## Background
Glaziers often have to set heavy panes where no crane can reach, such as inside shells, behind scaffolding and under ceilings. Plant-hire firms want a walk-behind, battery-powered vacuum lifter for glass that one operator can drive and one fitter can repair with ordinary tools. A different crew will use it every week, outdoors and indoors.

## Goals
- Carry and set panes of 350 kg with their centre up to 0.5 m ahead of the front tyres, and of 170 kg at 1.0 m.
- Set an upright pane with its centre at 2.4 m, and a flat pane overhead at 2.7 m.
- Take panes from racks and trestles, tilt them, angle them to either side, and turn them between portrait and landscape.
- Move a pane at least 80 mm sideways without driving.
- Travel at 4 km/h empty. Hold on a 15% ramp with a full load, and climb short ones.
- Set twenty panes on one charge.
- Keep the pane if one vacuum circuit fails. After a loss of power, hold it for ten minutes with an alarm sounding.
- Stop and warn before the machine tips forward.

## Constraints
- Pass a door opening 900 mm wide and 2,000 mm high, ready to work but without a pane.
- Fit a goods lift 2.4 m long.
- Weigh at most 750 kg.
- Can be slung from a site crane.
- Work in rain and on soft ground.
- Charge from site sockets of 230 V, 16 A, through an IEC 60309 inlet.
- Meet EN 13155 for vacuum lifting equipment.
- About 120 machines a year, at a middle price. Hire firms compare repair cost as well as purchase price.

# The design

**What tips it, and what has to fit through the door**

The worst forward load is 350 kg at 0.5 m from the tyres. With front tyres of 203 mm radius, that is 703 mm ahead of the axle: 3,434 N × 0.703 m = 2.4 kN·m. The door limits the width, the goods lift limits the length, and 750 kg limits the ballast.

A forklift-style mast would be simple, but it lifts close to the wheels and gives neither 1 m of reach nor an overhead pane. I choose a boom on a mast that leans back. The pivot stands 1,015 mm behind the front axle and 1,290 mm up, so a long boom lies over the machine. A fixed boom of the full length would make the machine 2.72 m long, and still 2.50 m with the boom at its lowest and the pads facing forward. It would also hold a low pane 0.8 m or more ahead of the tyres, too far for 350 kg. So the boom telescopes by 600 mm, and drawn in and level the machine is 2.12 m long.

The front tyres are 172 mm wide on a 648 mm track, which makes 820 mm. Two close-set rear wheels steer on one post, 90° each way. Nine 20 mm steel plates hang on each side of the tail, about 202 kg in all, where they have the longest lever.

A track wide enough to steady a raised pane would not pass the door. Two hinged legs reach out to about 1,750 mm instead. Their rollers hang about 70 mm above level ground: they catch a sideways tip and do not carry the machine.

**Raising and reaching**

Oil near finished floors is unwelcome, so lift, telescope and tilt use 24 V screw actuators with brakes.

- **Lift.** The pane asks 3,434 N × 1.718 m = 5.9 kN·m about the pivot, and boom and head add about 1.1. The shortest actuator arm is 310 mm, so the push is about 22.6 kN. One actuator would need all of that, in the middle, where the telescope actuator and hoses lie. Two of 16 kN stand 234 mm apart and carry about 11.3 kN each. Their 500 mm stroke at 10 mm/s takes 50 s.
- **Telescope.** An 80 × 5 mm square tube slides in one of 100 × 5 mm, both S355. The worst case is 350 kg at 0.5 m with the telescope fully out and the boom near 46°. The moment at the mouth is about 4.2 kN·m with own weight, and 4.2 kN·m / 33 cm³ = 127 N/mm² in the inner tube. Fully out, 306 mm remain between the lower mouth pad and the tail pad, so they carry about 16 and 14 kN. At a friction of 0.2 that is 6.0 kN of drag, plus 3.0 kN of weight along the boom. The actuator gives 10 kN, so the acetal pads must stay greased.
- **Tilt.** The pads' faces stand 390 mm from the tilt pivot. An upright pane asks 1.34 kN·m, or about 1.45 with the yoke. An actuator acting directly on the head could not cover 174° of travel, so it drives a rocker and a curved link. From 22 kN they give at least 1.48 kN·m up to a tilt of 90°, but only 0.77 at 135°. With the boom at its lowest, 135° would ask about 1.4. So with a pane on, the controls allow more than 110° only while the boom stands at 15° or higher.
- **Swing and turn.** These are hand motions, locked every 45° by spring bolts. Motors would add weight at the worst place.

**Wheels that step sideways**

Driving to and fro to gain 20 mm is how panes get chipped. The front axle, motor and hood therefore form a carriage that slides 50 mm each way on two 35 mm chromed bars. The bushes carry about 14 kN in all, so a friction of 0.15 asks 2.1 kN and a 5% cross slope 0.5 more; the actuator gives 6. The guide lugs are shimmed and bolted to find their line on the bars, so their seats need no boring on the large weldment.

A bought transaxle with a 1,500 W motor gives 100 N·m a wheel, or 250 at peak. Its brake holds 16 N·m × 32 / 0.203 m = 2,520 N at the tyres.

**Holding glass**

Each of the four 400 mm pads pulls about 7.2 kN at −0.6 bar, taken on the 392 mm inside the lip. With a friction of 0.5 on dry glass, four pads hold 14.5 kN against 3.4. Two circuits feed diagonal pairs, so one alone still holds 2 × 7.2 kN × 0.5 = 7.2 kN. On building sites EN 13155 asks each circuit for twice the load, 6.9 kN, and two pads of 300 mm would hold only 4.0. Even 7.2 is only 5% more than asked, so the friction on glass must be measured before 350 kg is confirmed. The two closed mast posts serve as reservoirs of nearly 9 litres each, which saves separate tanks. The release valves need current to let go, and release takes two keys pressed together. A back-up battery of 0.3 Ah runs the red lamp and sounder at 60 mA for 5 hours.

**Feeling the tail get light**

A load cell in the boom would need the boom's angle and reach to judge tipping. The load on the rear post shows it directly. A spring above the thrust bearing pushes with 14.8 N/mm × 30 mm = 444 N. When the post carries less than about 420 N, the tail rises and a switch opens. By estimate that is 374 kg at 0.5 m, 80% of the tipping load. The 400 mm pads weigh 5.6 kg more than 300 mm ones would, and take about as much from it. Lifting, running out and forward travel then stop, while reversing and running in remain.

**Making 120 a year**

That number pays for no moulds or dies. Structural plates are mostly laser-cut S355, tubes are sawn, and covers are bent from 2 mm DC01. Round parts are turned, and most pins are 42CrMo4; the boom's pivot pin is S355, because its keeper is welded on. Most pin and bush seats in weldments are finished after welding. The steering head tube is held by a ring nut and not welded, so its seats stay as turned. Chassis, booms and covers are powder-coated, and head and yoke are zinc-plated. Wheels, actuators, pumps, pads and controllers are bought.

**Leads, hoses and the order of work**

The loom and two hoses climb between the posts, slide behind a guide bar and pass under the pivot in a slack bow. The carriage's leads lie in a rolling loop. Coiled hoses and a hanging loop follow the telescope. The relay board sits in a sealed box, and the actuator controllers are potted.

Chassis and head tube come first, then carriage, steering and legs, vacuum and electrics, and counterweights. Lift actuators, boom, head and yoke follow, with batteries and covers last. Two screwed covers open the tub, and the filter bowls drain from outside.

**Check against the brief**

- **350 kg at 0.5 m, 170 kg at 1.0 m:** reach met, with the pads at 1.03 m; stability to be tested.
- **Heights:** met, 2.69 m upright and 3.08 m overhead.
- **Handling:** met: the head tilts through 174° and swings 90° each way, and with the boom level its pads face down 0.83 m above the floor, over trestles. The hoses limit turning to half a turn each way, and beyond a tilt of 100° the crossbar must lie level, with its pad bars 200 mm or more from the hub.
- **Sideways:** met, 100 mm.
- **Speed:** met by gearing, 4.5 km/h. With a pane on it creeps at 0.15 m/s and brakes at 0.1 m/s², so that braking does not trip the overload switch.
- **15% ramp:** the brake holds, 2,520 N against 1,420. With a full load at 0.5 m on the downhill side the machine would tip by estimate, since with the pane 0.80 m up the slope takes about 0.9 kN·m and only 0.8 keeps the tail down. So the pane must be drawn in and low, or kept uphill; stability there is to be tested. The overload switch leaves reverse free, so a slope sensor on the relay board blocks travel both ways with a pane downhill on more than 3%, until the telescope is in and the boom at −20° or lower. By estimate about 0.8 kN·m keeps the tail down with 350 kg at 0.5 m. With the pane overhead, 3% takes 0.46 of it and braking 0.15. Drawn in and at −20° there are 1.4, of which 15% and braking take 1.0. The overload switch opens with about 0.65 left, so on 15% it still allows only reverse. An upright pane's centre is then 0.80 m up, so one taller than 1.6 m must lean back or be kept uphill. Climbing asks about 1,700 N, within the 2,460 N peak but above the rating, so heating is to be tested.
- **Twenty panes:** to be tested. Lifting takes about 1 Ah a pane from 80 Ah.
- **One circuit lost:** met at rest on dry glass, by a factor of 2.1. Jolts and wet glass are to be tested and may lower the rating.
- **Power loss:** alarm met; the ten-minute hold depends on leakage and is to be tested.
- **Tipping warning:** to be tested. It senses moment only, so close in the operator must keep to the load chart.
- **Door and lift:** met at 820 mm wide, 1.83 m high and 2.12 m long, with the boom level, crossbar upright, legs folded, side shift centred and pads within 210 mm of the middle.
- **Mass:** met at 626 kg, to be confirmed on the scales.
- **Slinging:** eyes at the tail, on the boom over its pivot and between the cheeks; to be proof-loaded. With the boom level and drawn in, the foremost eye stands 657 mm behind the front axle but the centre of gravity only about 0.52 m, so the machine would hang nose-down. The telescope must first run out until that eye is ahead; how far, and the load on each eye, must be worked out before release.
- **Rain and soft ground:** seals, drains and foam-filled turf tyres; to be tested.
- **Charging:** met, with a built-in charger and the specified inlet.
- **EN 13155:** to be tested. Each circuit holds 7.2 kN against the 6.9 asked, if the friction on glass is 0.5.
- **Price:** not costed; purchase and repair costs are still to be worked out. Most repairs need only keys, spanners and circlip pliers, but the steering's ring nut takes a hook spanner. Whether one fitter can manage alone is to be tried.

design.py (build123d, millimetres) builds the pieces and their assembly, and ends with product, the parts list, where each made piece names the folder of its shop programs. Part 1 of 6:

FILE: design.py
"""Walk-behind glazing robot for 350 kg: front drive with side shift, tiller steering, lifting and telescoping boom, tilting head, vacuum yoke."""

import math
from functools import cache
from itertools import groupby

from build123d import *


# ---- Pose. x points forward, y to the left; the origin lies on the floor under the front axle.
LIFT, LIFT_RANGE = 33, (-26, 51)  # boom above level
REACH, STROKE = 600, 600  # telescope, drawn out
TILT, TILT_RANGE = 33, (-39, 135)  # head, forward of the boom's line
SHIFT = 50  # side shift, each way
BAR_AT = (200, -200)  # pad bars along the crossbar
PAD_AT = (-250, 230)  # pad holders along their bars

# ---- Fits
RUN = 0.05  # comes off a shaft that runs in a bush or a reamed hole
SLIP = 0.3  # added to a cut hole in which a round piece is welded
END_PLAY = 0.4  # under a circlip
PIN_SHIMS = {"leg": 2, "link": 2, "tiller": 2, "shift": 0, "swing": 3}  # shim rings under a circlip, on plates of nominal size; as many go on as the welded stack leaves room for
OVERSIZE = 0.05  # of a plain wrapped bush over its H7 seat
LEAD = 1  # lead-in chamfer
CLEAR = {3: 3.4, 4: 4.5, 5: 5.5, 6: 6.6, 8: 9, 10: 11, 12: 13.5}  # screw holes
G14, G14_PITCH, G18, G18_PITCH = 13.157, 1.337, 9.73, 0.907  # pipe threads G1/4 and G1/8, ISO 228
FINE, RELIEF = 1.5, 3  # pitch of the fine threads; width of their relief

# ---- Wheels: tyres 16 x 6.50-8 and 13 x 5.00-6
WHEELBASE = 900
FRONT_R, FRONT_W, FRONT_Y, FRONT_BEAD = 203, 172, 324, 102
REAR_R, REAR_W, REAR_Y, REAR_BEAD = 160, 136, 114, 78
TREAD_DEEP = 6
STUD_CIRCLE, HUB_PILOT, HUB_FACE, DISC_T = 100, 60, 318, 4  # hub face: four studs M12 x 1.5
REAR_HUB, REAR_AXLE_D = 84, 32  # hub over its bearings; axle between the hubs
BEARING = (25, 52, 15)  # 6205-2RS, sealed on both sides

# ---- Mast. Its own frame has the boom pivot as origin and z along the posts.
PIVOT, LEAN = (-1015, 1290), 21.5
POST_DEEP, POST_WIDE, POST_WALL, POST_R, POST_Y = 140, 60, 3, 10, 85  # each post is a vacuum reservoir
POST_EAVE, RIDGE_CUT = 24, 1
POST_IN, POST_OUT = POST_Y - POST_WIDE / 2, POST_Y + POST_WIDE / 2
PORTS_AT, PORT_D, PORT_LONG = (-880, -945), 22, 14  # valve port, pump port
BOOM_PIN_D, BOOM_PIN_THREAD, BOOM_SEAT, SLEEVE_D = 25, 18, 28, 40
BOOM_SLEEVE, SLEEVE_IN = 98, 51  # length of the boom's sleeve; the mast's sleeves end so far from the middle
MAST_BACK_AT, MAST_BACK_TOP = -35, -110
BACK_STEP, BACK_STEP_AT, BACK_STEP_ANGLE = 30, -395, 30  # the back steps away from the telescope actuator's case, which leaves 58 for loom and hoses at the lowest boom
LOOM_GUIDE_AT, LOOM_GUIDE_D = (14, -440), 16  # loom and hoses slide behind this bar
TIES_AT, TIE_HIGH, TIE_T, PANEL_SCREW_Y = (-426, -748), 26, 15, 40
PANEL_WIDE, PANEL_TOP, PANEL_LOW, PANEL_T = 150, -416, -808, 2.5
INLET_AT, INLET_SCREWS, GAUGE_AT, GAUGE_CUT, ISOLATOR_AT, SOCKET_AT = -490, 60, -632, 52, -697, -783
SOCKET_FLANGE, SOCKET_SCREWS = (33, 3), (26, 26)
SENSORS_AT = ((-24, -566), (24, -566))
VALVES_AT, VALVE_SCREWS = ((-27, -880), (27, -880)), 100
FILTERS_AT, FILTER, FILTER_SCREWS, FILTER_BOWL = ((-34, -488), (34, -488)), (28, 66, 32), 56, 44  # outside on the mast's back, with their gauges, facing the operator
FILTER_PORTS, FILTER_SLOT = ((15, 10), (0, 6), (-15, 10)), (42, 12)  # place and size: pads, a tapping on the pads' side for the vacuum switch, valve
EARTH_AT, PANEL_EARTH_AT = (-18, -462), (-22, -470)
TILLER_HOLE_AT, SWITCH_HOLE_AT = -728, -518  # cable holes in the mast's back
KEEPER_ARM, KEEPER_T = 34, 5

# ---- Tub
FLOOR_Z, WALL_T, FRAME_T = 158, 5, 8  # thicknesses
FLOOR_TOP = FLOOR_Z + WALL_T
BULKHEAD_X, BULKHEAD_LOW = -220, 130
TUB_FRONT = BULKHEAD_X - FRAME_T
TUB_HALF, COVER_T, COVER_R = 300, 2, 2
DECK_Z, DECK_SLOPE = 499, 7.2
DECK_OPENING, DECK_NOTCH = (-365, -240, 161), (-424, 118)  # for the lift actuators and the mast: along the deck, half width
BRACE_SCREWS, BRACE_WIDE = ((-127, 9), (-216, 62), (-329, 225)), 24  # along the deck and from its seam
WALL_AT, WALL_TOP = -60, -758  # rear walls, in the mast's frame
LEG_NOTCH = (-316, 262)
COVER_PLUG_AT, COVER_PLUG = (-519, 451), 25  # in the left cover
TAB, TAB_T = 24, 8  # tapped tabs for the covers
TAB_Z, TAB_X, TAB_W, DECK_TAB_Y = 378, -470, -968, (150, 205)
LOOM_HOLE_Z, LOOM_HOLE = 330, 60
LIFT_FOOT, LIFT_Y = (-487, 334), 117  # lower pins
EYE_PIN, EYE_WIDE, FORK_WIDE = 12, 32, 50  # actuator eyes 12.2; width over a fork
FOOT_PLATE_TOP = -1062
TRAY_Z, TRAY_T, TRAY_WIDE = 268, 4, 180  # flat over 172, for a case of 168 +/- 2
TRAY_DRAIN, TRAY_DRAIN_Y = 110, 205
RIB_DEEP, RIB_TOP = 30, 460  # the keels run up the bulkhead, behind the guide lugs
BATTERY, BATTERY_X, BATTERY_Y, TIE_ROD_Y = (168, 260, 208), -353, 150, 288  # 12 V, 80 Ah
BATTERY_STOP, TIE_ROD = (120, 12, 20), 220  # the stops stand 264 apart, for a case of 260 +/- 2
PUMP_AT, PUMP_FEET, MOUNT_HIGH = (-532, 222), (120, 96), 20
DRAIN_X = -605
RAIN_HOLE, MAST_RAIN_X, KEEL_RAIN_X = 16, -550, -460  # rain leaves the well between the posts, and the three bays between the keels
# modules on the rear walls, across and along the wall
SINGLES_AT, SINGLE = ((-268, -840), (-221, -840), (-141, -952)), (42, 72, 26)
TWIN_AT, TWIN = (-160, -838), (66, 96, 28)
BACKUP_AT, BACKUP = (-141, -1055), (42, 72, 44)
BOX_AT, BOX, BOX_WALL, BOX_LID, BOX_SCREWS, LID_SCREWS = (-227, -983), (120, 160, 80), 3, 10, (106, 120), (106, 146)  # the relay board's sealed box
BOARD, BOARD_SEAT = (88, 148), 9
SLOPE_SENSOR = (12, 12, 4)  # in the middle of the board
BOARD_HOLES = [(x, y) for x in (-39, 39) for y in (-69, 0, 69)]
BOARD_PLUGS = {"supply": (0, -66), "right circuit": (-35, -21), "left circuit": (35, -21), "gauge": (-36, 12), "contactor": (37, 11), "overload": (-38, 28), "traction": (37, 25), "tower": (-38, 49), "link": (37, 48.5),
               "charger": (-26, 67), "pendant": (0, 66), "backup": (23, 66)}
ENTRY_PLATE, ENTRY_CUT, ENTRY_LIP, ENTRY_AT, ENTRY_PITCH = (94, 46, 5), (86, 38), 2, 55, (14, 12)  # in the box's lower wall
BOX_LEADS = {"right pump": 5, "overload": 5, "tower": 6, "right valve": 4, "right switch": 4, "gauge": 4, "pendant": 7, "charger": 4, "plus": 4,
             "contactor": 4, "backup": 5, "minus": 4, "left valve": 4, "left switch": 4, "traction": 5, "left pump": 5, "link": 6}  # their diameters, three over one another from right to left
CHARGER_AT, CHARGER = (240, -915), (99, 200, 62)
CONTACTOR_AT, CONTACTOR = (153, -860), (52, 70, 58)
FUSE_AT, FUSE = (153, -992), (60, 116, 34)
MODULE_EAR = 7  # a module's screws stand so far beyond its ends

# ---- Tail and counterweights
TAIL_HALF, TAIL_LOW, TAIL_TOP, TAIL_END, TAIL_T = 76, 352, 577, -1105, 6
WEIGHT_T, WEIGHTS = 20, 9
WEIGHT_OUTLINE = ((-734, 348, 14), (-824, 577, 10), (-1118, 577, 10), (-1118, 348, 14))
WEIGHT_STUDS, WEIGHT_STUD_Z, WEIGHT_STUD_D, STUD_THREAD = (-858, -1048), 491, 25, 26
STUD_SHORT = 3  # the studs end inside the pack, so that the bolts clamp it
WEIGHT_SLOT = (-953, 548, 153, 33)
EYE_HOLE, EYE_R = 44, 38  # lifting eyes

# ---- Steering and tiller, from the steering axis
STEER_D, STEER_NECK, STEER_TOP = 40, 30, 690
THRUST, THRUST_BALL = (40, 60, 13), 7.144  # 51108
FORK, FORK_LOW, FORK_TOP, FORK_CAP_T = (100, 60, 5), 125, 325, 10
STEER_STOP_R, STEER_STOP_D, STEER_RANGE = 52, 16, 90
TILLER_HUB_D, TILLER_HUB_LOW, TILLER_HUB_TOP, TILLER_BOLT_Z, TILLER_BOLT_HOLE = 50, 595, 665, 632, 8.2
# The tail bears on the thrust bearing beside a spring. When less than 420 N are left on the rear wheels' post, the spring lifts the tail and the overload switch
# comes out: that is at 374 kg out to 500 from the tyres, 80% of the tipping load. The load chart leaves 620 N.
STEER_DROP, THRUST_PLAY = 3, 0.3  # the tail's lift on the post; play of the bearing in its cup
TRIP_SPRING_D, TRIP_WIRE, TRIP_COILS, TRIP_FITTED, TRIP_FREE, TRIP_SEAT_T = 50, 4.5, 3, 36, 66, 2.5  # 14.8 N/mm
# The head tube is not welded, so its seats stay as bored: its collar bears under the tail, and a ring nut draws it up. It is packed with grease between two seals.
STEER_PLAY, STEER_SEAT, STEER_BUSHES = 0.15, 44, (40, 30)  # off the post before chrome; seat and length of the lower and the upper bush
LOWER_SEAL, UPPER_SEAL, SEAL_COLLAR, STOP_WASHER = (52, 65, 8), (40, 52, 7), 16, (31, 62, 2)  # the lower seal runs on a collar under the thrust bearing; the washer roofs the upper one
STEER_SHOULDER = TILLER_HUB_LOW - STOP_WASHER[2]
HEAD_TUBE_D, HEAD_TUBE_LOW, HEAD_TUBE_TOP = 70, 339, STEER_SHOULDER - STEER_DROP
HEAD_COLLAR, HEAD_PLAY, HEAD_THREAD, HEAD_PITCH, RING_NUT = 80, 0.5, 65, 2, (85, 12)  # ring nut KM 13
TILLER_T, TILLER_INSIDE, HINGE_PLATE_T, STRIP_T, STRIP_SUNK = 4, 49, 6, 2, 3
TILLER_CENTRE, TILLER_R, TILLER_ARC = (-636, 502), (495, 560), (21, 55)
TILLER_HINGE, TILLER_PIN_D, TILLER_FOLD = (-97, 695), 10, 35
TILLER_LOCK, TILLER_STOP = (55, 209), (31, 215)  # radius and angle about the hinge
TILLER_LOCK_HOLE, PLUNGER_TRAVEL = 10.6, 8
TILLER_WALL_AT = 23.2
TIE_HOLE, BRACKET_TIES, TILLER_TIES = 4, ((-90, 629), (-90, 650)), (27, 39, 51)  # small holes in the brackets, and along the arm's top
TILLER_SCREWS = [(r, a) for r in (513, 542) for a in (22.5, 26)]
GRIP_SCREW, GRIP_DROOP = (527, 52.6), 15
SWITCH_SHELF_Z, SWITCH_SHELF_T = 698, 8

# ---- Carriage and hood
GUIDE_D, GUIDE_SEAT, GUIDE_X, GUIDE_Z, LUG_T, LUG_R = 35, 39, -180, (175, 425), 20, 32
# The guide lugs are bolted on: they find their line on the bars, in holes that let them float by 1 each way and on 0 to 3 of shims, before the bolts are drawn up.
LUG_PAD_T, LUG_SHIM_T, LUG_BAR, LUG_LONG, LUG_BOLTS, LUG_HOLE = 10, 1.5, 60, 88, 62, 12
GUIDE_PLAY, BAR_SCREW = 0.1, 12  # off the bar before chrome; under load the bar slopes by 0.05 along a bush
CARRIAGE_HALF, CARRIAGE_T = 220, 12
CARRIAGE_IN = CARRIAGE_HALF - CARRIAGE_T
WEB_X, WEB_T, WEB_Z = -122, 6, (295, 450)
SEAT_Z, SEAT_T, SEAT_BOLTS = 238, 12, (42, 174)
MOTOR_AT, BRAKE = (25, 335), (128, 48)
SHIFT_AT, SHIFT_EYE_Y, SHIFT_IN, SHIFT_PIN, SHIFT_TAB_T = (-170, 255), -180, 270, 10, 6
SHIFT_SLOT, SHIFT_SHIMS = 10.2, 2  # the actuator's clevises leave each welded tab 2 above and below; shim rings fill the case's as they fit, and the rod's floats
DRIVER_AT, DRIVER = (-70, 372), (170, 110, 46)  # traction controller
HOOD_NOSE, HOOD_R, HOOD_LOW, HOOD_BACK, HOOD_TOP = 188, 228, 130, -217, 495
HOOD_SCREWS = ((-198, 305), (-135, 385), (-55, 422))  # a key passes between tyre and mudguard
GUARD_R, GUARD_ARC, GUARD_WIDE, GUARD_CORNER = 248, (62, 149), 170, 50  # mudguards

# ---- Support legs: x along the leg, z along its hinge
LEG_AT, LEG_DROOP, LEG_LONG, LEG_TAIL = (-262, 333, 212), 12, 445, 28
LEG_TUBE, LEG_WALL, LEG_PIN_D, LEG_SLEEVE_D = 50, 5, 16, 25
LEG_PLATE_R, LEG_PLATE_GAP, LEG_PLATE_IN = 46, 52, 88
LEG_STOP, LEG_SPACER = (16, 8), (40, 30, 4)
ROLLER_D, ROLLER_W, ROLLER_GAP, ROLLER_FORK_T = 100, 41.5, 84, 6
LATCH_AT, LATCH_D, LATCH_SCREWS, LATCH_TRAVEL = 81, 12, (40, 28), 17

# ---- Boom: x along it from its pivot, drawn in
OUTER, OUTER_WALL, OUTER_TAIL, MOUTH, MOUTH_CUT = 100, 5, -45, 977, 30
BOOM_DRAIN, BOOM_DRAIN_AT = 8, 12  # under the tail, and from its end: lets out the rain that runs in at the mouth
INNER, INNER_WALL, INNER_ENDS = 80, 5, (30, 1065)
CAP_T, COLLAR_T, COLLAR_LONG = 4, 4, 56
WEAR_T, SHIM_T = (OUTER - INNER) / 2 - OUTER_WALL - 0.3, 0.5  # greased; shims behind the mouth's pads take up the tubes' scatter and the wear
WEAR_PAD, WEAR_PEGS, WEAR_HOLE = (78, 36, 10), 65, 6.4
PAD_KEY, KEY_T, KEY_PLAY, KEY_SCREWS = (48, 12, 4), 4, 0.4, 35  # takes the drag of the upper and the lower pad
BUTTON_D, TAIL_PAD_D, BUTTON_PEG, BUTTONS_AT = 40, 76, 16, 72
SEAM_BUTTON_D, SEAM_PEG, SEAM_BUTTON_Y = 25, 12, 18  # the outer tube's weld seam lies below, between two buttons
SADDLE_AT, SADDLE_T, SADDLE_HALF, SADDLE_SLOT, SADDLE_PIN, SADDLE_THREAD = (400, 3), 30, 148, 32, 60, 19
TELESCOPE_PIN, TELESCOPE_IN, TUBE_SADDLE_AT, TUBE_SADDLE_SCREWS = (167, -97), 852, 890, 68
STRAP_T, STRAP_WIDE, STRAP_HALF = 2.5, 30, 40.5
PIPE_D, PIPE_WALL, PIPE_Y, PIPE_Z, PIPE_ENDS, PIPE_CLAMPS_AT, PIPE_SCREW_Y = 12, 1.5, 47, -68, (185, 885), (315, 845), 32
LOOP_D, BOOM_CLIP, CHEEK_CLIP, CLIP_BOSS = 18, (800, -10), (790, 165), (12, 10)  # on the left, the leads' loop across the telescope; the clips' screws
LIFT_IN, TILT_IN, TILT_OUT, TILT_TUBE = 800, 628, 915, 567  # actuators, pin to pin; the tilt actuator's end switches lie at the ends of the head's range
CHEEK_T, CHEEK_R, CHEEK_TOP = 12, 53, 183
CHEEK_OUTLINE = ((875, CHEEK_TOP), (345, CHEEK_TOP, 8), (345, 118, 8), (848, 118, 100), (960, 65), (1065, -120, 15))
TILT_AT, ROCKER_AT, TILT_PIN = (1255, -67), (1130, -40), (398, 163)
TILT_PIN_D, TILT_PIN_THREAD = 16, 16  # for the tilt actuator and the link
PIVOT_D, PIVOT_THREAD, PIVOT_SEAT, PIVOT_SLEEVE_D, PIVOT_SLEEVE_LONG = 20, 21, 23, 35, 76
ROCKER_LONG, LINK_LONG, LINK_BOW, LINK_WIDE, LINK_T, LINK_GAP, LINK_SEAT = 215, 235, 27, 36, 10, 29, 18
EYE_T, CHEEK_EYE_X = 15, 358
TOWER_X, TOWER_Y, TOWER_D, TOWER_SCREWS, TOWER_BRACKET_T = 677, -86, 50, ((-20, -35), (20, -35)), 2.5
TOWER_TIERS = (48, 44, 42, 44, 58)  # base, green, amber, red, sounder
HOLDER_LEAN, HOLDER_Y, HOLDER_BAR, HOLDER, HOLDER_T = 15, -184, (28, 99), (35, 76, 90), 2

# ---- Head, from the tilt pivot; knuckle, from the swing pin
LEVER_HOLES = ((36, 90), (11, 99))
HEAD_T, HEAD_BLOCK, HEAD_Z, SWING_X = 10, (40, 50), (-40, 30), 102
SWING_PLATE_R, SWING_PLATE_T, LOCK_R, LOCK_HOLE, LOCK_STEP, LOCK_TRAVEL = 76, 8, 62, 13, 45, 10
KNUCKLE_R, KNUCKLE_T, KNUCKLE_Z = 25, (20, 15), (39.5, -57.5)
DISC_X, DISC_D, DISC_THICK, SPINDLE_D = 98, 160, 15, 30
SPINDLE_FLANGE, SPINDLE_PILOT, SPINDLE_BLEND, SPINDLE_SCREWS = (68, 12), (36, 8), 2.5, 52  # screwed to the disc's back, since its hardened steel is not for welding
SPINDLE_THREAD, SPINDLE_PITCH, SPINDLE_WASHER, SPINDLE_END, CROSS_PIN, CROSS_PIN_AT = 24, 2, 4, 44, (5, 40), 36  # from the shoulder

# ---- Yoke: z along the crossbar, from its hub
YOKE_X, HUB_D, HUB_SEAT, CROSSBAR, CROSSBAR_LONG, CROSSBAR_STOP = 140, 70, 34, (50, 4), 1204, 582
BAR_SLEEVE, PAD_BAR, PAD_BAR_STOP, PAD_SLEEVE = (60, 4, 100), (40, 3, 744), 352, (50, 4, 80)  # tubes: side, wall, length
SLEEVE_PLAY = 1  # a clamp screw draws its sleeve over by this, both ways
# Each clamp screw's dog point stands in a hole in the bar's corner, and its shoulder bears on the rim. Its cone draws the sleeve in from 2.7 aside.
DOG_D, DOG_LONG, DOG_SEAT, DOG_TIP, DOG_CONE, KNOB_TURNS = 7, 3, 7.5, 2, 3, 5
BAR_SEATS, PAD_SEATS = range(150, 501, 50), range(90, 291, 20)  # from the middle; a sleeve is in place when its ends halve two holes
BOSS_D, BOSS_LONG = 16, 14
GUIDE_TUBE_D, GUIDE_ENDS, STEM_D, STEM_HEAD, STEM_FLATS, STEM_BORES, PORT_THREAD = 30, (-26, 44), 20, 18, 25, (9, 6), 11
STEM_STEP, STEM_THREAD, STEM_NOSE = 76, 16, 21  # depth of the wider bore; the thread for the pad and its length
SPRING_LONG, SPRING_FREE, SPRING_WIRE, SPRING_COILS, PAD_TRAVEL = 26, 34, 2.5, 3, 10
PAD_D, PAD_DEEP = 400, 30


# ---- Standard parts
SOCKET_HEAD = {3: (5.5, 2.5), 4: (7, 3), 5: (8.5, 4), 6: (10, 5), 8: (13, 6)}  # head, key
BUTTON_HEAD = {4: (7.6, 2.2, 2.5), 5: (9.5, 2.75, 3), 6: (10.5, 3.3, 4)}  # head, height, key
HEXAGON = {5: (8, 3.5, 4.7, 6.2), 6: (10, 4, 5.2, 7), 8: (13, 5.3, 6.8, 9.2), 10: (16, 6.4, 8.4, 11.4), 12: (18, 7.5, 10.8, 14.4), 20: (30, 12.5, 18, 24), 24: (36, 15, 21.5, 28.7)}  # flats; bolt's head, nut, lock nut
CIRCLIP = {10: (9.6, 1), 16: (15.2, 1), 20: (19, 1.2)}  # DIN 471: groove, thickness
CIRCLIP_LUGS = {10: (3.3, 1.8, 1.5, 3, 2.4), 16: (3.7, 2.2, 1.7, 3.4, 3.3), 20: (4, 2.6, 2, 4, 3.6)}  # lug, back, plier hole, lug's width, gap
SHIM_RING, SHIM_RING_T = {10: 16, 16: 22, 20: 28}, 1  # DIN 988: outside; thickness
POD_WIDE, POD_REACH, POD_ENDS, ACTUATOR_TUBE, ACTUATOR_ROD = 76, 110, (30, 92, 260), 45, 30  # the four large actuators
PLUG = (-44, 18, 272)


def sin(a):
    return math.sin(math.radians(a))


def cos(a):
    return math.cos(math.radians(a))


def tan(a):
    return math.tan(math.radians(a))


def polar(centre, r, a):
    return centre[0] + r * cos(a), centre[1] + r * sin(a)


def slope(a, b):
    return math.degrees(math.atan2(b[1] - a[1], b[0] - a[0]))


def mast_x(depth, z):
    """Where the mast's plane at that depth passes the height z."""
    return PIVOT[0] + depth / cos(LEAN) + (PIVOT[1] - z) * tan(LEAN)


def mast_w(depth, z):
    """How far along the mast that plane passes the height z."""
    return (z - PIVOT[1] - depth * sin(LEAN)) / cos(LEAN)


def on_deck(x, z):
    """A point of the side view, along and above the deck."""
    x, z = x - BULKHEAD_X, z - DECK_Z
    return x * cos(DECK_SLOPE) - z * sin(DECK_SLOPE), x * sin(DECK_SLOPE) + z * cos(DECK_SLOPE)


def deck_meets(depth, below):
    """Where the mast's plane at that depth lies so far below the deck, along the deck."""
    (a, p), (b, q) = on_deck(mast_x(depth, 0), 0), on_deck(mast_x(depth, DECK_Z), DECK_Z)
    return a + (b - a) * (-below - p) / (q - p)


SIDES = (-1, 1)  # right, left
COVER_IN = TUB_HALF - COVER_T
RIDGE = POST_EAVE + POST_DEEP / 2 * tan(LEAN)
WALL_LOW = mast_w(WALL_AT, FLOOR_TOP)
SIDE_SCREWS = ((TUB_FRONT - TAB / 2, TAB_Z), (TAB_X, FLOOR_TOP + TAB / 2), polar(polar(PIVOT, WALL_AT + WALL_T + TAB / 2, LEAN), TAB_W, 90 + LEAN))
DECK_SCREWS = tuple(zip(((COVER_T + 0.5) * sin(DECK_SLOPE) - FRAME_T * cos(DECK_SLOPE) - TAB / 2, deck_meets(WALL_AT + WALL_T, COVER_T + TAB_T) + TAB / 2), DECK_TAB_Y))
LEVER_PIN = polar(TILT_AT, math.hypot(*LEVER_HOLES[0]), slope((0, 0), LEVER_HOLES[0]) - TILT)
LEVER_SPAN = math.dist(ROCKER_AT, LEVER_PIN)
ROCKER_ANGLE = slope(ROCKER_AT, LEVER_PIN) + math.degrees(math.acos((ROCKER_LONG**2 + LEVER_SPAN**2 - LINK_LONG**2) / (2 * ROCKER_LONG * LEVER_SPAN)))
ROCKER_PIN = polar(ROCKER_AT, ROCKER_LONG, ROCKER_ANGLE)
LIFT_PIN = polar(polar(PIVOT, SADDLE_AT[0], LIFT), SADDLE_AT[1], LIFT + 90)
LOCK_AT = polar((0, 0), LOCK_R, 90 + LOCK_STEP)
COLLAR_X = MOUTH - COLLAR_LONG / 2
THRUST_TOP = FORK_TOP + FORK_CAP_T + SEAL_COLLAR + THRUST[2]
TRIP_TOP = THRUST_TOP + TRIP_FITTED + TRIP_SEAT_T
LUG_Y, LUG_ROOT = CARRIAGE_IN - SHIFT - LUG_T / 2, BULKHEAD_X + LUG_PAD_T + LUG_SHIM_T - GUIDE_X
FLANGE_SCREWS = [polar((0, 0), SPINDLE_SCREWS / 2, a) for a in range(45, 360, 90)]
WEAR_SCREWS = [polar((COLLAR_X, 0), side * WEAR_PEGS / 2, 90 + MOUTH_CUT) for side in SIDES]
FACE_PADS = [COLLAR_X - side * OUTER / 2 * tan(MOUTH_CUT) for side in SIDES]  # under and over the inner boom


# ---- Drawing aids: each works on the sketch or the part that is being built.
def outline(*corners, mode=Mode.ADD):
    """A polygon; a third number rounds that corner."""
    with BuildSketch() as shape:
        Polygon(*[c[:2] for c in corners], align=None)
        for c in corners:
            if len(c) > 2:
                fillet(shape.vertices().sort_by_distance((c[0], c[1], 0))[0], c[2])
    add(shape.sketch, mode=mode)


def holes(d, *points):
    with Locations(*points):
        Circle(d / 2, mode=Mode.SUBTRACT)


def disc(d, *points):
    with Locations(*points):
        Circle(d / 2)


def arc_slot(centre, r, start, sweep, width, mode=Mode.SUBTRACT):
    with BuildLine() as path:
        CenterArc(centre, r, start, sweep)
    SlotArc(path.wire(), width, mode=mode)


def sector(centre, inner, outer, start, end):
    with BuildLine() as rim:
        arcs = [CenterArc(centre, r, start, end - start) for r in (inner, outer)]
        for t in (0, 1):
            Line(arcs[0] @ t, arcs[1] @ t)
    make_face(rim.edges())


def box_tube(wide, high, wall, r=None):
    r = r or 2 * wall
    RectangleRounded(wide, high, r)
    RectangleRounded(wide - 2 * wall, high - 2 * wall, r - wall, mode=Mode.SUBTRACT)


def folded(t, r, *points):
    """Section of bent sheet: the metal lies left of the line through the points, and each bend has the inside radius r."""
    ways = [slope(a, b) for a, b in zip(points, points[1:])]
    near, far = [points[0]], [polar(points[0], t, ways[0] + 90)]
    for p, a, b in zip(points[1:], ways, ways[1:]):
        turn = (b - a + 180) % 360 - 180
        near.append((*p, r + t * (turn > 0)))
        far.append((*polar(p, t / cos(turn / 2), a + turn / 2 + 90), r + t * (turn < 0)))
    outline(*near, points[-1], polar(points[-1], t, ways[-1] + 90), *far[::-1])


def block(x, y, z, mode=Mode.ADD):
    """A box between two values on each axis."""
    add(Solid.make_box(*(abs(b - a) for a, b in (x, y, z)), Plane((min(x), min(y), min(z)))), mode=mode)


def rod(d, a, b, mode=Mode.ADD):
    way = Vector(b) - Vector(a)
    add(Solid.make_cylinder(d / 2, way.length, Plane(a, z_dir=way)), mode=mode)


def bore(d, a, b):
    rod(d, a, b, Mode.SUBTRACT)


def half_section(*corners):
    """Radii and heights of a round piece, to revolve about z."""
    with BuildSketch(Plane.XZ) as section:
        outline(*corners)
    return section.sketch


def hexagon(across, z):
    with BuildSketch(Plane.XY.offset(z)) as flats:
        RegularPolygon(across / 2, 6, major_radius=False)
    return flats.sketch


def sleeve(d, inside, low, high, lead=LEAD / 2):
    """A turned tube, chamfered at all four edges."""
    a, b = inside / 2, d / 2
    with BuildPart() as tube:
        revolve(half_section((a, low + lead), (a + lead, low), (b - lead, low), (b, low + lead), (b, high - lead), (b - lead, high), (a + lead, high), (a, high - lead)), Axis.Z)
    return tube.part


def tapped(d, pitch, mouth, way, deep):
    """A blind thread, with its core hole three pitches deeper."""
    mouth, way = Vector(mouth), Vector(way)
    bore(d, mouth, mouth + way * deep)
    bore(round(d - pitch, 1), mouth, mouth + way * (deep + 3 * pitch))


def corners(size, at=(0, 0)):
    return [(at[0] + a * size[0] / 2, at[1] + b * size[1] / 2) for a in SIDES for b in SIDES]


def module_screws(at, size):
    return [(at[0], at[1] + side * (size[1] / 2 + MODULE_EAR)) for side in SIDES]


ENTRIES = {name: (ENTRY_PITCH[0] * (k // 3 - 2.5), ENTRY_AT + ENTRY_PITCH[1] * (k % 3 - 1)) for k, name in enumerate(BOX_LEADS)}  # across the box, and from its back


# ======== Chassis: one weldment of laser-cut plate and tube ========
def make_floor():
    back, heel, half = mast_x(WALL_AT, FLOOR_TOP) - 6, mast_x(-POST_DEEP / 2, FLOOR_TOP) - 6, COVER_IN - 1
    with BuildPart() as floor:
        with BuildSketch():
            right = [(TUB_FRONT, -half), (back, -half), (back, -POST_OUT - 16), (heel, -POST_OUT - 6)]
            outline(*right, *[(x, -y) for x, y in right[::-1]])
            holes(CLEAR[6], *[p for side in SIDES for p in corners(PUMP_FEET, (PUMP_AT[0], side * PUMP_AT[1]))])
            holes(PORT_D + SLIP, *[(DRAIN_X, side * POST_Y) for side in SIDES])  # condensate drains
            holes(RAIN_HOLE, (MAST_RAIN_X, 0), *[(KEEL_RAIN_X, y) for y in (-LIFT_Y, 0, LIFT_Y)])
        extrude(amount=WALL_T)
    return floor.part


def make_bulkhead():
    half, top = COVER_IN - 1, DECK_Z - COVER_T - 0.5
    with BuildPart() as wall:
        with BuildSketch(Plane.YZ):
            right = [(-CARRIAGE_HALF, BULKHEAD_LOW), (-CARRIAGE_HALF - 28, FLOOR_Z), (-half, FLOOR_Z), (-half, top, 4)]
            outline(*right, *[(-c[0], *c[1:]) for c in right[::-1]])
            holes(LOOM_HOLE, (0, LOOM_HOLE_Z))
            holes(CLEAR[10], *[p for z in GUIDE_Z for p in corners((2 * LUG_Y, LUG_BOLTS), (0, z))])  # behind the lug pads' threads
        extrude(amount=-FRAME_T)
    return wall.part


def make_keel():
    """Two of them fork each lift actuator's rear eye, and brace the bulkhead."""
    face, (x, z) = POST_DEEP / 2 + FRAME_T, LIFT_FOOT
    with BuildPart() as keel:
        with BuildSketch(Plane.XZ):
            rib = [(TUB_FRONT, RIB_TOP), (TUB_FRONT - RIB_DEEP / 2, RIB_TOP), (TUB_FRONT - RIB_DEEP, RIB_TOP - 100), (TUB_FRONT - RIB_DEEP, TRAY_Z, 4)]
            outline((TUB_FRONT, FLOOR_TOP), *rib, (BATTERY_X - TRAY_WIDE / 2 - 12, TRAY_Z, 10), (x + 14, z + 21, 20), (x - 16, z + 21, 20), (mast_x(face, z - 22), z - 22), (mast_x(face, FLOOR_TOP), FLOOR_TOP))
            holes(EYE_PIN, LIFT_FOOT)
            with Locations((BATTERY_X, (FLOOR_TOP + TRAY_Z) / 2)):
                SlotOverall(130, 44, mode=Mode.SUBTRACT)
        extrude(amount=FRAME_T / 2, both=True)
    return keel.part


def make_foot_plate():
    """Ties the posts to the keels."""
    low = mast_w(POST_DEEP / 2, FLOOR_TOP)
    with BuildPart() as plate:
        with BuildSketch():
            outline((-SADDLE_HALF, low), (SADDLE_HALF, low), (SADDLE_HALF, FOOT_PLATE_TOP, 8), (-SADDLE_HALF, FOOT_PLATE_TOP, 8))
        extrude(amount=FRAME_T)
    return plate.part


def make_mast_post():
    half = POST_DEEP / 2
    with BuildPart() as post:
        with BuildSketch(Plane.XZ):
            outline((-half, mast_w(-half, FLOOR_TOP)), (half, mast_w(half, FLOOR_TOP)), (half, POST_EAVE), (-half, POST_EAVE))
        extrude(amount=POST_WIDE, both=True)
        with BuildSketch():
            box_tube(POST_DEEP, POST_WIDE, POST_WALL, POST_R)
        extrude(amount=2 * PIVOT[1], both=True, mode=Mode.INTERSECT)
        bore(SLEEVE_D, (0, -POST_WIDE, 0), (0, POST_WIDE, 0))
        for at in PORTS_AT:
            bore(PORT_D, (0, 0, at), (POST_DEEP, 0, at))
    return post.part


def make_mast_gable():
    # The post's gable is a plate on each side, since the saw makes one cut at an end
    half, flat = POST_DEEP / 2 - POST_WALL, RIDGE_CUT / tan(LEAN)
    with BuildPart() as gable:
        with BuildSketch(Plane.XZ):
            side = [(half, POST_EAVE), (half, RIDGE - half * tan(LEAN)), (flat, RIDGE - RIDGE_CUT)]
            outline(*side, *[(-x, z) for x, z in side[::-1]])
        extrude(amount=POST_WALL / 2, both=True)
    return gable.part


def make_mast_cap():
    with BuildPart() as cap:
        with BuildSketch(Plane.XZ):
            folded(CAP_T, 1.5 * CAP_T, (-POST_DEEP / 2, POST_EAVE), (0, RIDGE), (POST_DEEP / 2, POST_EAVE))
        extrude(amount=POST_WIDE / 2 - 1, both=True)
    return cap.part


def make_mast_sleeve():
    return sleeve(SLEEVE_D - RUN, BOOM_PIN_D, SLEEVE_IN - POST_IN, POST_WIDE + TAB_T)


def make_port_boss():
    """G1/4."""
    return sleeve(PORT_D - RUN, G14, 0, PORT_LONG)


def make_mast_back():
    low, step = mast_w(MAST_BACK_AT, FLOOR_TOP), BACK_STEP_AT + BACK_STEP / tan(BACK_STEP_ANGLE)
    with BuildPart() as back:
        with BuildSketch(Plane.YZ):
            folded(WALL_T, 1.5 * WALL_T, (low, 0), (BACK_STEP_AT, 0), (step, -BACK_STEP), (MAST_BACK_TOP, -BACK_STEP))
        extrude(amount=POST_IN, both=True)
        with BuildSketch():
            disc(20, (0, TILLER_HOLE_AT), (0, SWITCH_HOLE_AT))
            disc(4, *[(x, y + side * VALVE_SCREWS / 2) for x, y in VALVES_AT for side in SIDES])  # M4
            disc(CLEAR[4], *[(x, y + side * FILTER_SCREWS / 2) for x, y in FILTERS_AT for side in SIDES])
            disc(5, EARTH_AT)  # M5
            with Locations(*FILTERS_AT):
                SlotOverall(*FILTER_SLOT, rotation=90)
        extrude(amount=WALL_T, mode=Mode.SUBTRACT)
    return back.part


def make_loom_guide():
    with BuildPart() as guide:
        Cylinder(LOOM_GUIDE_D / 2, 2 * POST_IN)
    return guide.part


def make_mast_tie():
    with BuildPart() as tie:
        Box(2 * POST_IN, TIE_HIGH, TIE_T, align=(Align.CENTER, Align.CENTER, Align.MAX))
        with GridLocations(2 * PANEL_SCREW_Y, 0, 2, 1):
            Hole(6 / 2)  # M6
    return tie.part


def rear_wall(side, *threads):
    with BuildPart() as wall:
        with BuildSketch():
            inner, outer = side * POST_OUT, side * (COVER_IN - 1)
            outline((inner, WALL_LOW), (outer, WALL_LOW), (outer, WALL_TOP), (inner, WALL_TOP))
            for d, points in threads:
                holes(d, *points)
        extrude(amount=WALL_T)
    return wall.part


def make_right_rear_wall():
    """Carries the actuator controllers, the back-up battery and the relay board's box."""
    modules = [p for at in SINGLES_AT for p in module_screws(at, SINGLE)] + module_screws(TWIN_AT, TWIN)
    return rear_wall(-1, (4, modules + module_screws(BACKUP_AT, BACKUP) + corners(BOX_SCREWS, BOX_AT)))


def make_left_rear_wall():
    """Carries charger, contactor and fuse block."""
    return rear_wall(1, (4, module_screws(CHARGER_AT, CHARGER) + module_screws(CONTACTOR_AT, CONTACTOR) + module_screws(FUSE_AT, FUSE)))


def make_cover_tab():
    with BuildPart() as tab:
        Box(TAB, TAB, TAB_T, align=(Align.CENTER, Align.CENTER, Align.MAX))
        Hole(6 / 2)  # M6
    return tab.part


def make_battery_tray():
    with BuildPart() as tray:
        with BuildSketch(Plane.XZ):
            back, front = (BATTERY_X + side * (TRAY_WIDE / 2 + TRAY_T) for side in SIDES)
            folded(TRAY_T, TRAY_T, (back, 34), (back, 0), (front, 0), (front, 34))
        extrude(amount=COVER_IN - 2, both=True)
        with Locations(*[(BATTERY_X, side * TRAY_DRAIN_Y) for side in SIDES]):
            Hole(TRAY_DRAIN / 2)
    return tray.part


def make_battery_stop():
    """At each end of a battery."""
    with BuildPart() as stop:
        Box(*BATTERY_STOP)
        Hole(6 / 2)  # M6
    return stop.part


def make_battery_clamp():
    with BuildPart() as clamp:
        with BuildSketch():
            RectangleRounded(30, 2 * (COVER_IN - 2), 5)
            holes(CLEAR[6], *[(0, side * TIE_ROD_Y) for side in SIDES])
        extrude(amount=WALL_T)
    return clamp.part


def make_tail_side():
    low, top = TAIL_LOW + FRAME_T, TAIL_TOP - FRAME_T
    with BuildPart() as side:
        with BuildSketch(Plane.XZ):
            outline((mast_x(-POST_DEEP / 2, low), low), (mast_x(-POST_DEEP / 2, top), top), (TAIL_END, top), (TAIL_END, low))
            holes(WEIGHT_STUD_D + SLIP, *[(x, WEIGHT_STUD_Z) for x in WEIGHT_STUDS])
        extrude(amount=TAIL_T / 2, both=True)
    return side.part


def tail_plate(z):
    """Top or bottom of the tail box, from the steering axis; its tongue reaches between the posts."""
    post, back, end, tongue = mast_x(-POST_DEEP / 2, z + FRAME_T) + WHEELBASE, mast_x(MAST_BACK_AT, z + FRAME_T) + WHEELBASE, TAIL_END + WHEELBASE, POST_IN
    outline((end, -TAIL_HALF), (post, -TAIL_HALF), (post, -tongue), (back, -tongue), (back, tongue), (post, tongue), (post, TAIL_HALF), (end, TAIL_HALF))
    holes(HEAD_TUBE_D + HEAD_PLAY, (0, 0))


def make_tail_top():
    with BuildPart() as top:
        with BuildSketch():
            tail_plate(TAIL_TOP - FRAME_T)
        extrude(amount=FRAME_T)
    return top.part


def make_tail_bottom():
    with BuildPart() as bottom:
        with BuildSketch():
            tail_plate(TAIL_LOW)
            arc_slot((0, 0), STEER_STOP_R, 180 - STEER_RANGE + 0.5, 2 * STEER_RANGE - 1, STEER_STOP_D + 1)  # ends the steering
        extrude(amount=FRAME_T)
    return bottom.part


def lifting_eye(low, centre):
    outline((-EYE_R, low), (EYE_R, low), (EYE_R, centre), (-EYE_R, centre))
    disc(2 * EYE_R, (0, centre))
    holes(EYE_HOLE, (0, centre))


def make_tail_end():
    with BuildPart() as end:
        with BuildSketch(Plane.YZ):
            outline((-TAIL_HALF, TAIL_LOW), (TAIL_HALF, TAIL_LOW), (TAIL_HALF, TAIL_TOP), (-TAIL_HALF, TAIL_TOP))
            lifting_eye(TAIL_TOP, TAIL_TOP + EYE_R)
        extrude(amount=-10)
    return end.part


def make_head_tube():
    """From below: the lower seal, the cup in which the thrust bearing slides, the overload spring's pocket, two bushes and the upper seal."""
    r, collar, crest, root = HEAD_TUBE_D / 2, HEAD_COLLAR / 2, HEAD_THREAD / 2, HEAD_THREAD / 2 - 0.75 * HEAD_PITCH
    mouth, cup, pocket, seat, lip = LOWER_SEAL[1] / 2, (THRUST[1] + THRUST_PLAY) / 2, TRIP_SPRING_D / 2 + 0.5, STEER_SEAT / 2, UPPER_SEAL[1] / 2
    shoulder, floor, roof, thread, high = (z - HEAD_TUBE_LOW for z in (TAIL_LOW, THRUST_TOP, TRIP_TOP, TAIL_TOP, HEAD_TUBE_TOP))
    ledge, lower, upper, edge = high - UPPER_SEAL[2], roof + 4 + STEER_BUSHES[0], high - UPPER_SEAL[2] - 1 - STEER_BUSHES[1], LEAD / 2
    with BuildPart() as tube:
        outside = [(collar - LEAD, 0), (collar, LEAD), (collar, shoulder), (r, shoulder), (r, thread - RELIEF), (root, thread - RELIEF), (root, thread), (crest, thread), (crest, high - LEAD), (crest - LEAD, high)]
        above = [(lip + edge, high), (lip, high - LEAD), (lip, ledge), (seat + edge, ledge), (seat, ledge - edge), (seat, upper), (seat - 1, upper - 1)]
        below = [(seat - 1, lower + 1), (seat, lower), (seat, roof + edge), (seat + edge, roof), (pocket, roof), (pocket, floor + edge), (pocket + edge, floor), (cup, floor), (cup, LOWER_SEAL[2] + edge), (cup + edge, LOWER_SEAL[2]),
                 (mouth, LOWER_SEAL[2]), (mouth, LEAD), (mouth + edge, 0)]
        revolve(half_section(*outside, *above, *below), Axis.Z)
    return tube.part


def make_overload_spring():
    with BuildPart() as spring:
        with BuildSketch():
            Circle(TRIP_SPRING_D / 2)
            Circle(TRIP_SPRING_D / 2 - TRIP_WIRE, mode=Mode.SUBTRACT)
        extrude(amount=TRIP_FITTED)
    return spring.part


def make_weight_stud():
    long = TAIL_T + WEIGHTS * WEIGHT_T - STUD_SHORT
    with BuildPart() as stud:
        Cylinder(WEIGHT_STUD_D / 2, long, align=(Align.CENTER, Align.CENTER, Align.MIN))
        chamfer(stud.edges().filter_by(GeomType.CIRCLE), LEAD)
        tapped(12, 1.75, (0, 0, long), (0, 0, -1), STUD_THREAD)
    return stud.part


def make_counterweight():
    with BuildPart() as weight:
        with BuildSketch(Plane.XZ):
            outline(*WEIGHT_OUTLINE)
            holes(WEIGHT_STUD_D + 1, *[(x, WEIGHT_STUD_Z) for x in WEIGHT_STUDS])
            with Locations(WEIGHT_SLOT[:2]):
                SlotOverall(*WEIGHT_SLOT[2:], mode=Mode.SUBTRACT)
        extrude(amount=WEIGHT_T / 2, both=True)
    return weight.part


def make_switch_shelf():
    with BuildPart() as shelf:
        with BuildSketch():
            root = mast_x(MAST_BACK_AT, SWITCH_SHELF_Z + SWITCH_SHELF_T) + WHEELBASE
            outline((root, -30), (root, 30), (-38, 30, 12), (-38, -30, 12))
            holes(16.4, (0, 0))
        extrude(amount=SWITCH_SHELF_T)
    return shelf.part


def make_lug_pad():
    """Welded on the bulkhead, under a guide lug."""
    with BuildPart() as pad:
        Box(LUG_T, LUG_LONG, LUG_PAD_T, align=(Align.CENTER, Align.CENTER, Align.MIN))
        with GridLocations(0, LUG_BOLTS, 1, 2):
            Hole(10 / 2)  # M10
    return pad.part


def make_lug_shim():
    """Open to one side, so that it slides in under the loose lug."""
    with BuildPart() as shim:
        with BuildSketch():
            Rectangle(LUG_T, LUG_LONG)
            with Locations(*[(LUG_T / 2, side * LUG_BOLTS / 2) for side in SIDES]):
                SlotCenterToCenter(LUG_T, CLEAR[10], mode=Mode.SUBTRACT)
        extrude(amount=LUG_SHIM_T)
    return shim.part


def make_guide_lug():
    """Seats a guide bush; from its axis."""
    with BuildPart() as lug:
        with BuildSketch():
            with Locations((LUG_ROOT + LUG_BAR / 2, 0)):
                Rectangle(LUG_BAR, LUG_LONG)
            holes(GUIDE_SEAT, (0, 0))
        extrude(amount=LUG_T / 2, both=True)
        for side in SIDES:
            bore(LUG_HOLE, (LUG_ROOT, side * LUG_BOLTS / 2, 0), (LUG_ROOT + LUG_BAR, side * LUG_BOLTS / 2, 0))
    return lug.part


def make_rod_tab():
    """For the side shift's rod."""
    root = BULKHEAD_X - SHIFT_AT[0]
    with BuildPart() as tab:
        with BuildSketch():
            outline((root, -40), (-18, -10, 6), (16, -10, 3), (16, 16, 10), (root, 16))
            holes(SHIFT_PIN, (0, 0))
        extrude(amount=SHIFT_TAB_T)
    return tab.part


def side_cover(side):
    """Side and half the deck in one piece, from the deck's front edge."""
    bend = COVER_R + COVER_T
    front, back = -bend * tan(DECK_SLOPE), deck_meets(WALL_AT, bend)
    low, notch = FLOOR_Z, LEG_NOTCH
    with BuildPart() as cover:
        with BuildSketch(Plane.XZ.offset(-side * TUB_HALF)):
            outline((front, -bend), (back, -bend), on_deck(mast_x(WALL_AT, low), low), on_deck(notch[0], low), (*on_deck(*notch), 5), on_deck(BULKHEAD_X, notch[1]))
            holes(CLEAR[6], *[on_deck(*p) for p in SIDE_SCREWS])
            if side > 0:
                holes(COVER_PLUG, on_deck(*COVER_PLUG_AT))
        extrude(amount=side * COVER_T)
        with BuildSketch():
            edge, seam, (a, b, wide), (c, mast) = TUB_HALF - bend, 0.5, DECK_OPENING, DECK_NOTCH
            half = [(front, edge), (back, edge), (back, mast), (c, mast, 3), (c, seam), (a, seam), (a, wide, 10), (b, wide, 10), (b, seam), (front, seam)]
            outline(*[(p[0], side * p[1], *p[2:]) for p in half])
            holes(CLEAR[6], *[(x, side * y) for x, y in DECK_SCREWS + BRACE_SCREWS])
        extrude(amount=-COVER_T)
        with BuildSketch(Plane.YZ.offset(back)):
            sector((side * edge, -bend), COVER_R, bend, 45 - side * 45, 135 - side * 45)
        extrude(amount=front - back)
    return cover.part


def make_right_cover():
    return side_cover(-1)


def make_left_cover():
    return side_cover(1)


def make_deck_brace():
    """Joins the deck's halves from below, and stiffens them round the lift actuators."""
    (front, tongue), (bar, _), (back, arm), edge = *BRACE_SCREWS, BRACE_WIDE / 2
    with BuildPart() as brace:
        with BuildSketch():
            half = [(front + edge, tongue + edge, 6), (bar + edge, tongue + edge, 10), (bar + edge, arm + edge, 20), (back - edge, arm + edge, 6), (back - edge, arm - edge, 6), (bar - edge, arm - edge, 10)]
            outline(*half, *[(x, -y, r) for x, y, r in half[::-1]])
            holes(6, *[(x, side * y) for side in SIDES for x, y in BRACE_SCREWS])  # M6
        extrude(amount=WALL_T)
    return brace.part

def make_mast_panel():
    with BuildPart() as panel:
        with BuildSketch():
            with Locations((0, (PANEL_TOP + PANEL_LOW) / 2)):
                RectangleRounded(PANEL_WIDE, PANEL_TOP - PANEL_LOW, 5)
            holes(CLEAR[6], *[(side * PANEL_SCREW_Y, at) for side in SIDES for at in TIES_AT])
            holes(CLEAR[4], *[(0, INLET_AT + side * INLET_SCREWS / 2) for side in SIDES])
            holes(20.4, (0, INLET_AT), (0, ISOLATOR_AT), (0, SOCKET_AT), *SENSORS_AT)
            holes(GAUGE_CUT + 0.4, (0, GAUGE_AT))
            holes(3, *corners(SOCKET_SCREWS, (0, SOCKET_AT)))  # M3
            holes(5, PANEL_EARTH_AT)  # clinch stud, under the inlet
        extrude(amount=PANEL_T)
    return panel.part


def make_relay_board():
    """Fuses, relays and plugs."""
    with BuildPart() as board:
        with BuildSketch():
            RectangleRounded(*BOARD, 2)
            holes(3.2, *BOARD_HOLES)
        extrude(amount=1.6)
    return board.part


# ======== Carriage: slides across the chassis with the transaxle and the hood ========
def make_carriage_side():
    low, top = GUIDE_Z[0] - LUG_R, GUIDE_Z[1] + LUG_R
    with BuildPart() as side:
        with BuildSketch(Plane.XZ):
            outline((GUIDE_X - LUG_R, low, 12), (-90, low, 12), (-42, SEAT_Z, 10), (70, SEAT_Z), (70, 300, 20), (-55, top, 20), (GUIDE_X - LUG_R, top, 12))
            outline((-95, 285, 15), (30, 285, 12), (-55, 395, 15), (-95, 395, 15), mode=Mode.SUBTRACT)
            holes(GUIDE_D, *[(GUIDE_X, z) for z in GUIDE_Z])
            holes(6, *HOOD_SCREWS)  # M6
        extrude(amount=CARRIAGE_T / 2, both=True)
        for z, edge in zip(GUIDE_Z, (low, top)):
            bore(6, (GUIDE_X, 0, edge), (GUIDE_X, 0, z))  # M6 set screws
    return side.part


def make_carriage_web():
    with BuildPart() as web:
        with BuildSketch():
            outline((-CARRIAGE_IN, WEB_Z[0]), (CARRIAGE_IN, WEB_Z[0]), (CARRIAGE_IN, WEB_Z[1]), (-CARRIAGE_IN, WEB_Z[1]))
            holes(4, *module_screws(DRIVER_AT, DRIVER))  # M4
            with Locations((95, DRIVER_AT[1])):
                RectangleRounded(110, 90, 20, mode=Mode.SUBTRACT)
        extrude(amount=WEB_T)
    return web.part


def make_axle_seat():
    with BuildPart() as seat:
        with BuildSketch():
            root = CARRIAGE_IN - SEAT_BOLTS[1]
            outline((-64, root), (-64, -26, 12), (64, -26, 12), (64, root))
            holes(CLEAR[12], *[(side * SEAT_BOLTS[0], 0) for side in SIDES])
        extrude(amount=SEAT_T)
    return seat.part


def make_case_tab():
    """For the side shift's rear eye."""
    root = -CARRIAGE_IN - SHIFT_EYE_Y
    with BuildPart() as tab:
        with BuildSketch():
            outline((-26, root), (26, root), (14, 11, 5), (-14, 11, 5))
            holes(SHIFT_PIN, (0, 0))
        extrude(amount=SHIFT_TAB_T)
    return tab.part


def make_guide_bar():
    with BuildPart() as bar:
        Cylinder((GUIDE_D - GUIDE_PLAY) / 2, 2 * CARRIAGE_HALF - 1)
        chamfer(bar.edges().filter_by(GeomType.CIRCLE), LEAD)
    return bar.part


def hood_line(inset):
    """The hood's top and nose in the side view, so far inside its skin."""
    back = polar((HOOD_BACK, HOOD_TOP), inset, 270 - DECK_SLOPE)
    nose = HOOD_NOSE - inset
    return back, (nose, back[1] - (nose - back[0]) * tan(DECK_SLOPE)), (nose, HOOD_LOW)


def make_hood_skin():
    with BuildPart() as skin:
        with BuildSketch(Plane.XZ):
            folded(COVER_T, HOOD_R - COVER_T, *hood_line(COVER_T))
        extrude(amount=CARRIAGE_HALF + COVER_T, both=True)
    return skin.part


def make_hood_side():
    back, corner, low = hood_line(COVER_T)
    with BuildPart() as side:
        with BuildSketch(Plane.XZ):
            outline(back, (*corner, HOOD_R - COVER_T), low, (36, HOOD_LOW), (36, FRONT_R + 36, 30), (-36, FRONT_R + 36, 30), (-36, HOOD_LOW), (back[0], HOOD_LOW))
            holes(CLEAR[6], *HOOD_SCREWS)
        extrude(amount=COVER_T / 2, both=True)
    return side.part


def make_mudguard():
    half = (GUARD_ARC[1] - GUARD_ARC[0]) / 2
    with BuildPart() as guard:
        with BuildSketch(Plane.XZ):
            sector((0, 0), GUARD_R - COVER_T, GUARD_R, 90 - half, 90 + half)
        extrude(amount=GUARD_WIDE)
        r = GUARD_CORNER
        for side in SIDES:
            lean = side * (half - math.degrees(r / 2 / GUARD_R))
            with BuildSketch(Plane.XY.rotated((0, lean, 0)).offset(GUARD_R)):
                with Locations((side * r / 2, r / 2 - GUARD_WIDE - 5)):
                    Rectangle(2 * r - 10, r + 10)
                holes(2 * r + 1, (-side * r / 2, r - GUARD_WIDE))
            extrude(amount=10, both=True, mode=Mode.SUBTRACT)
    return guard.part


# ======== Steering and tiller ========
def make_fork():
    with BuildPart() as fork:
        with BuildSketch(Plane.XY.offset(FORK_LOW)):
            box_tube(*FORK)
        extrude(amount=FORK_TOP - FORK_LOW)
        bore(REAR_AXLE_D, (0, -FORK[1], REAR_R), (0, FORK[1], REAR_R))
    return fork.part


def make_fork_cap():
    with BuildPart() as cap:
        with BuildSketch():
            half = FORK[1] / 2 + 4
            outline((FORK[0] / 2 + 2, -half, 10), (FORK[0] / 2 + 2, half, 10), (-STEER_STOP_R - 18, half, 20), (-STEER_STOP_R - 18, -half, 20))
            holes(STEER_D - STEER_PLAY + SLIP, (0, 0))
            holes(STEER_STOP_D + SLIP, (-STEER_STOP_R, 0))
        extrude(amount=FORK_CAP_T)
    return cap.part


def make_steering_stop():
    with BuildPart() as stop:
        Cylinder(STEER_STOP_D / 2, TAIL_LOW + FRAME_T + STEER_DROP - FORK_TOP, align=(Align.CENTER, Align.CENTER, Align.MIN))
    return stop.part


def make_steering_post():
    """Goes through the fork's cap and is welded under it. Its journal is hard chromed, with a lead-in for the seal."""
    r, neck, low = (STEER_D - STEER_PLAY) / 2, (STEER_NECK - RUN) / 2, FORK_TOP - 25
    with BuildPart() as post:
        revolve(half_section((0, low), (r - LEAD, low), (r, low + LEAD), (r, HEAD_TUBE_TOP), (r - 1.2, STEER_SHOULDER), (neck, STEER_SHOULDER), (neck, STEER_TOP - LEAD), (neck - LEAD, STEER_TOP), (0, STEER_TOP)), Axis.Z)
        bore(TILLER_BOLT_HOLE, (0, -STEER_D, TILLER_BOLT_Z), (0, STEER_D, TILLER_BOLT_Z))
    return post.part


def make_seal_collar():
    """Carries the thrust bearing, and is the lower seal's rust-proof track."""
    return sleeve(LOWER_SEAL[0], STEER_D, 0, SEAL_COLLAR, LEAD)


def make_rear_axle():
    """Seats for 6205 bearings, and M20 x 1.5 at each end."""
    hub, out = REAR_Y - REAR_HUB / 2, REAR_Y + REAR_HUB / 2 - 1
    half = [(REAR_AXLE_D / 2, hub - 0.5), (REAR_AXLE_D / 2 - 0.5, hub), (BEARING[0] / 2, hub), (BEARING[0] / 2, out - LEAD), (BEARING[0] / 2 - LEAD, out), (8.85, out), (8.85, out + RELIEF), (10, out + RELIEF), (10, out + 28), (8.5, out + 29.5), (0, out + 29.5)]
    with BuildPart() as axle:
        revolve(half_section(*[(r, -z) for r, z in half[::-1]], *half), Axis.Z)
    return axle.part


def make_bearing_spacer():
    return sleeve(REAR_AXLE_D, BEARING[0] + 0.5, 0, REAR_HUB - 2 * BEARING[2])


def make_tiller_hub():
    with BuildPart() as hub:
        add(sleeve(TILLER_HUB_D, STEER_NECK, TILLER_HUB_LOW, TILLER_HUB_TOP))
        bore(TILLER_BOLT_HOLE, (0, -TILLER_HUB_D, TILLER_BOLT_Z), (0, TILLER_HUB_D, TILLER_BOLT_Z))
    return hub.part
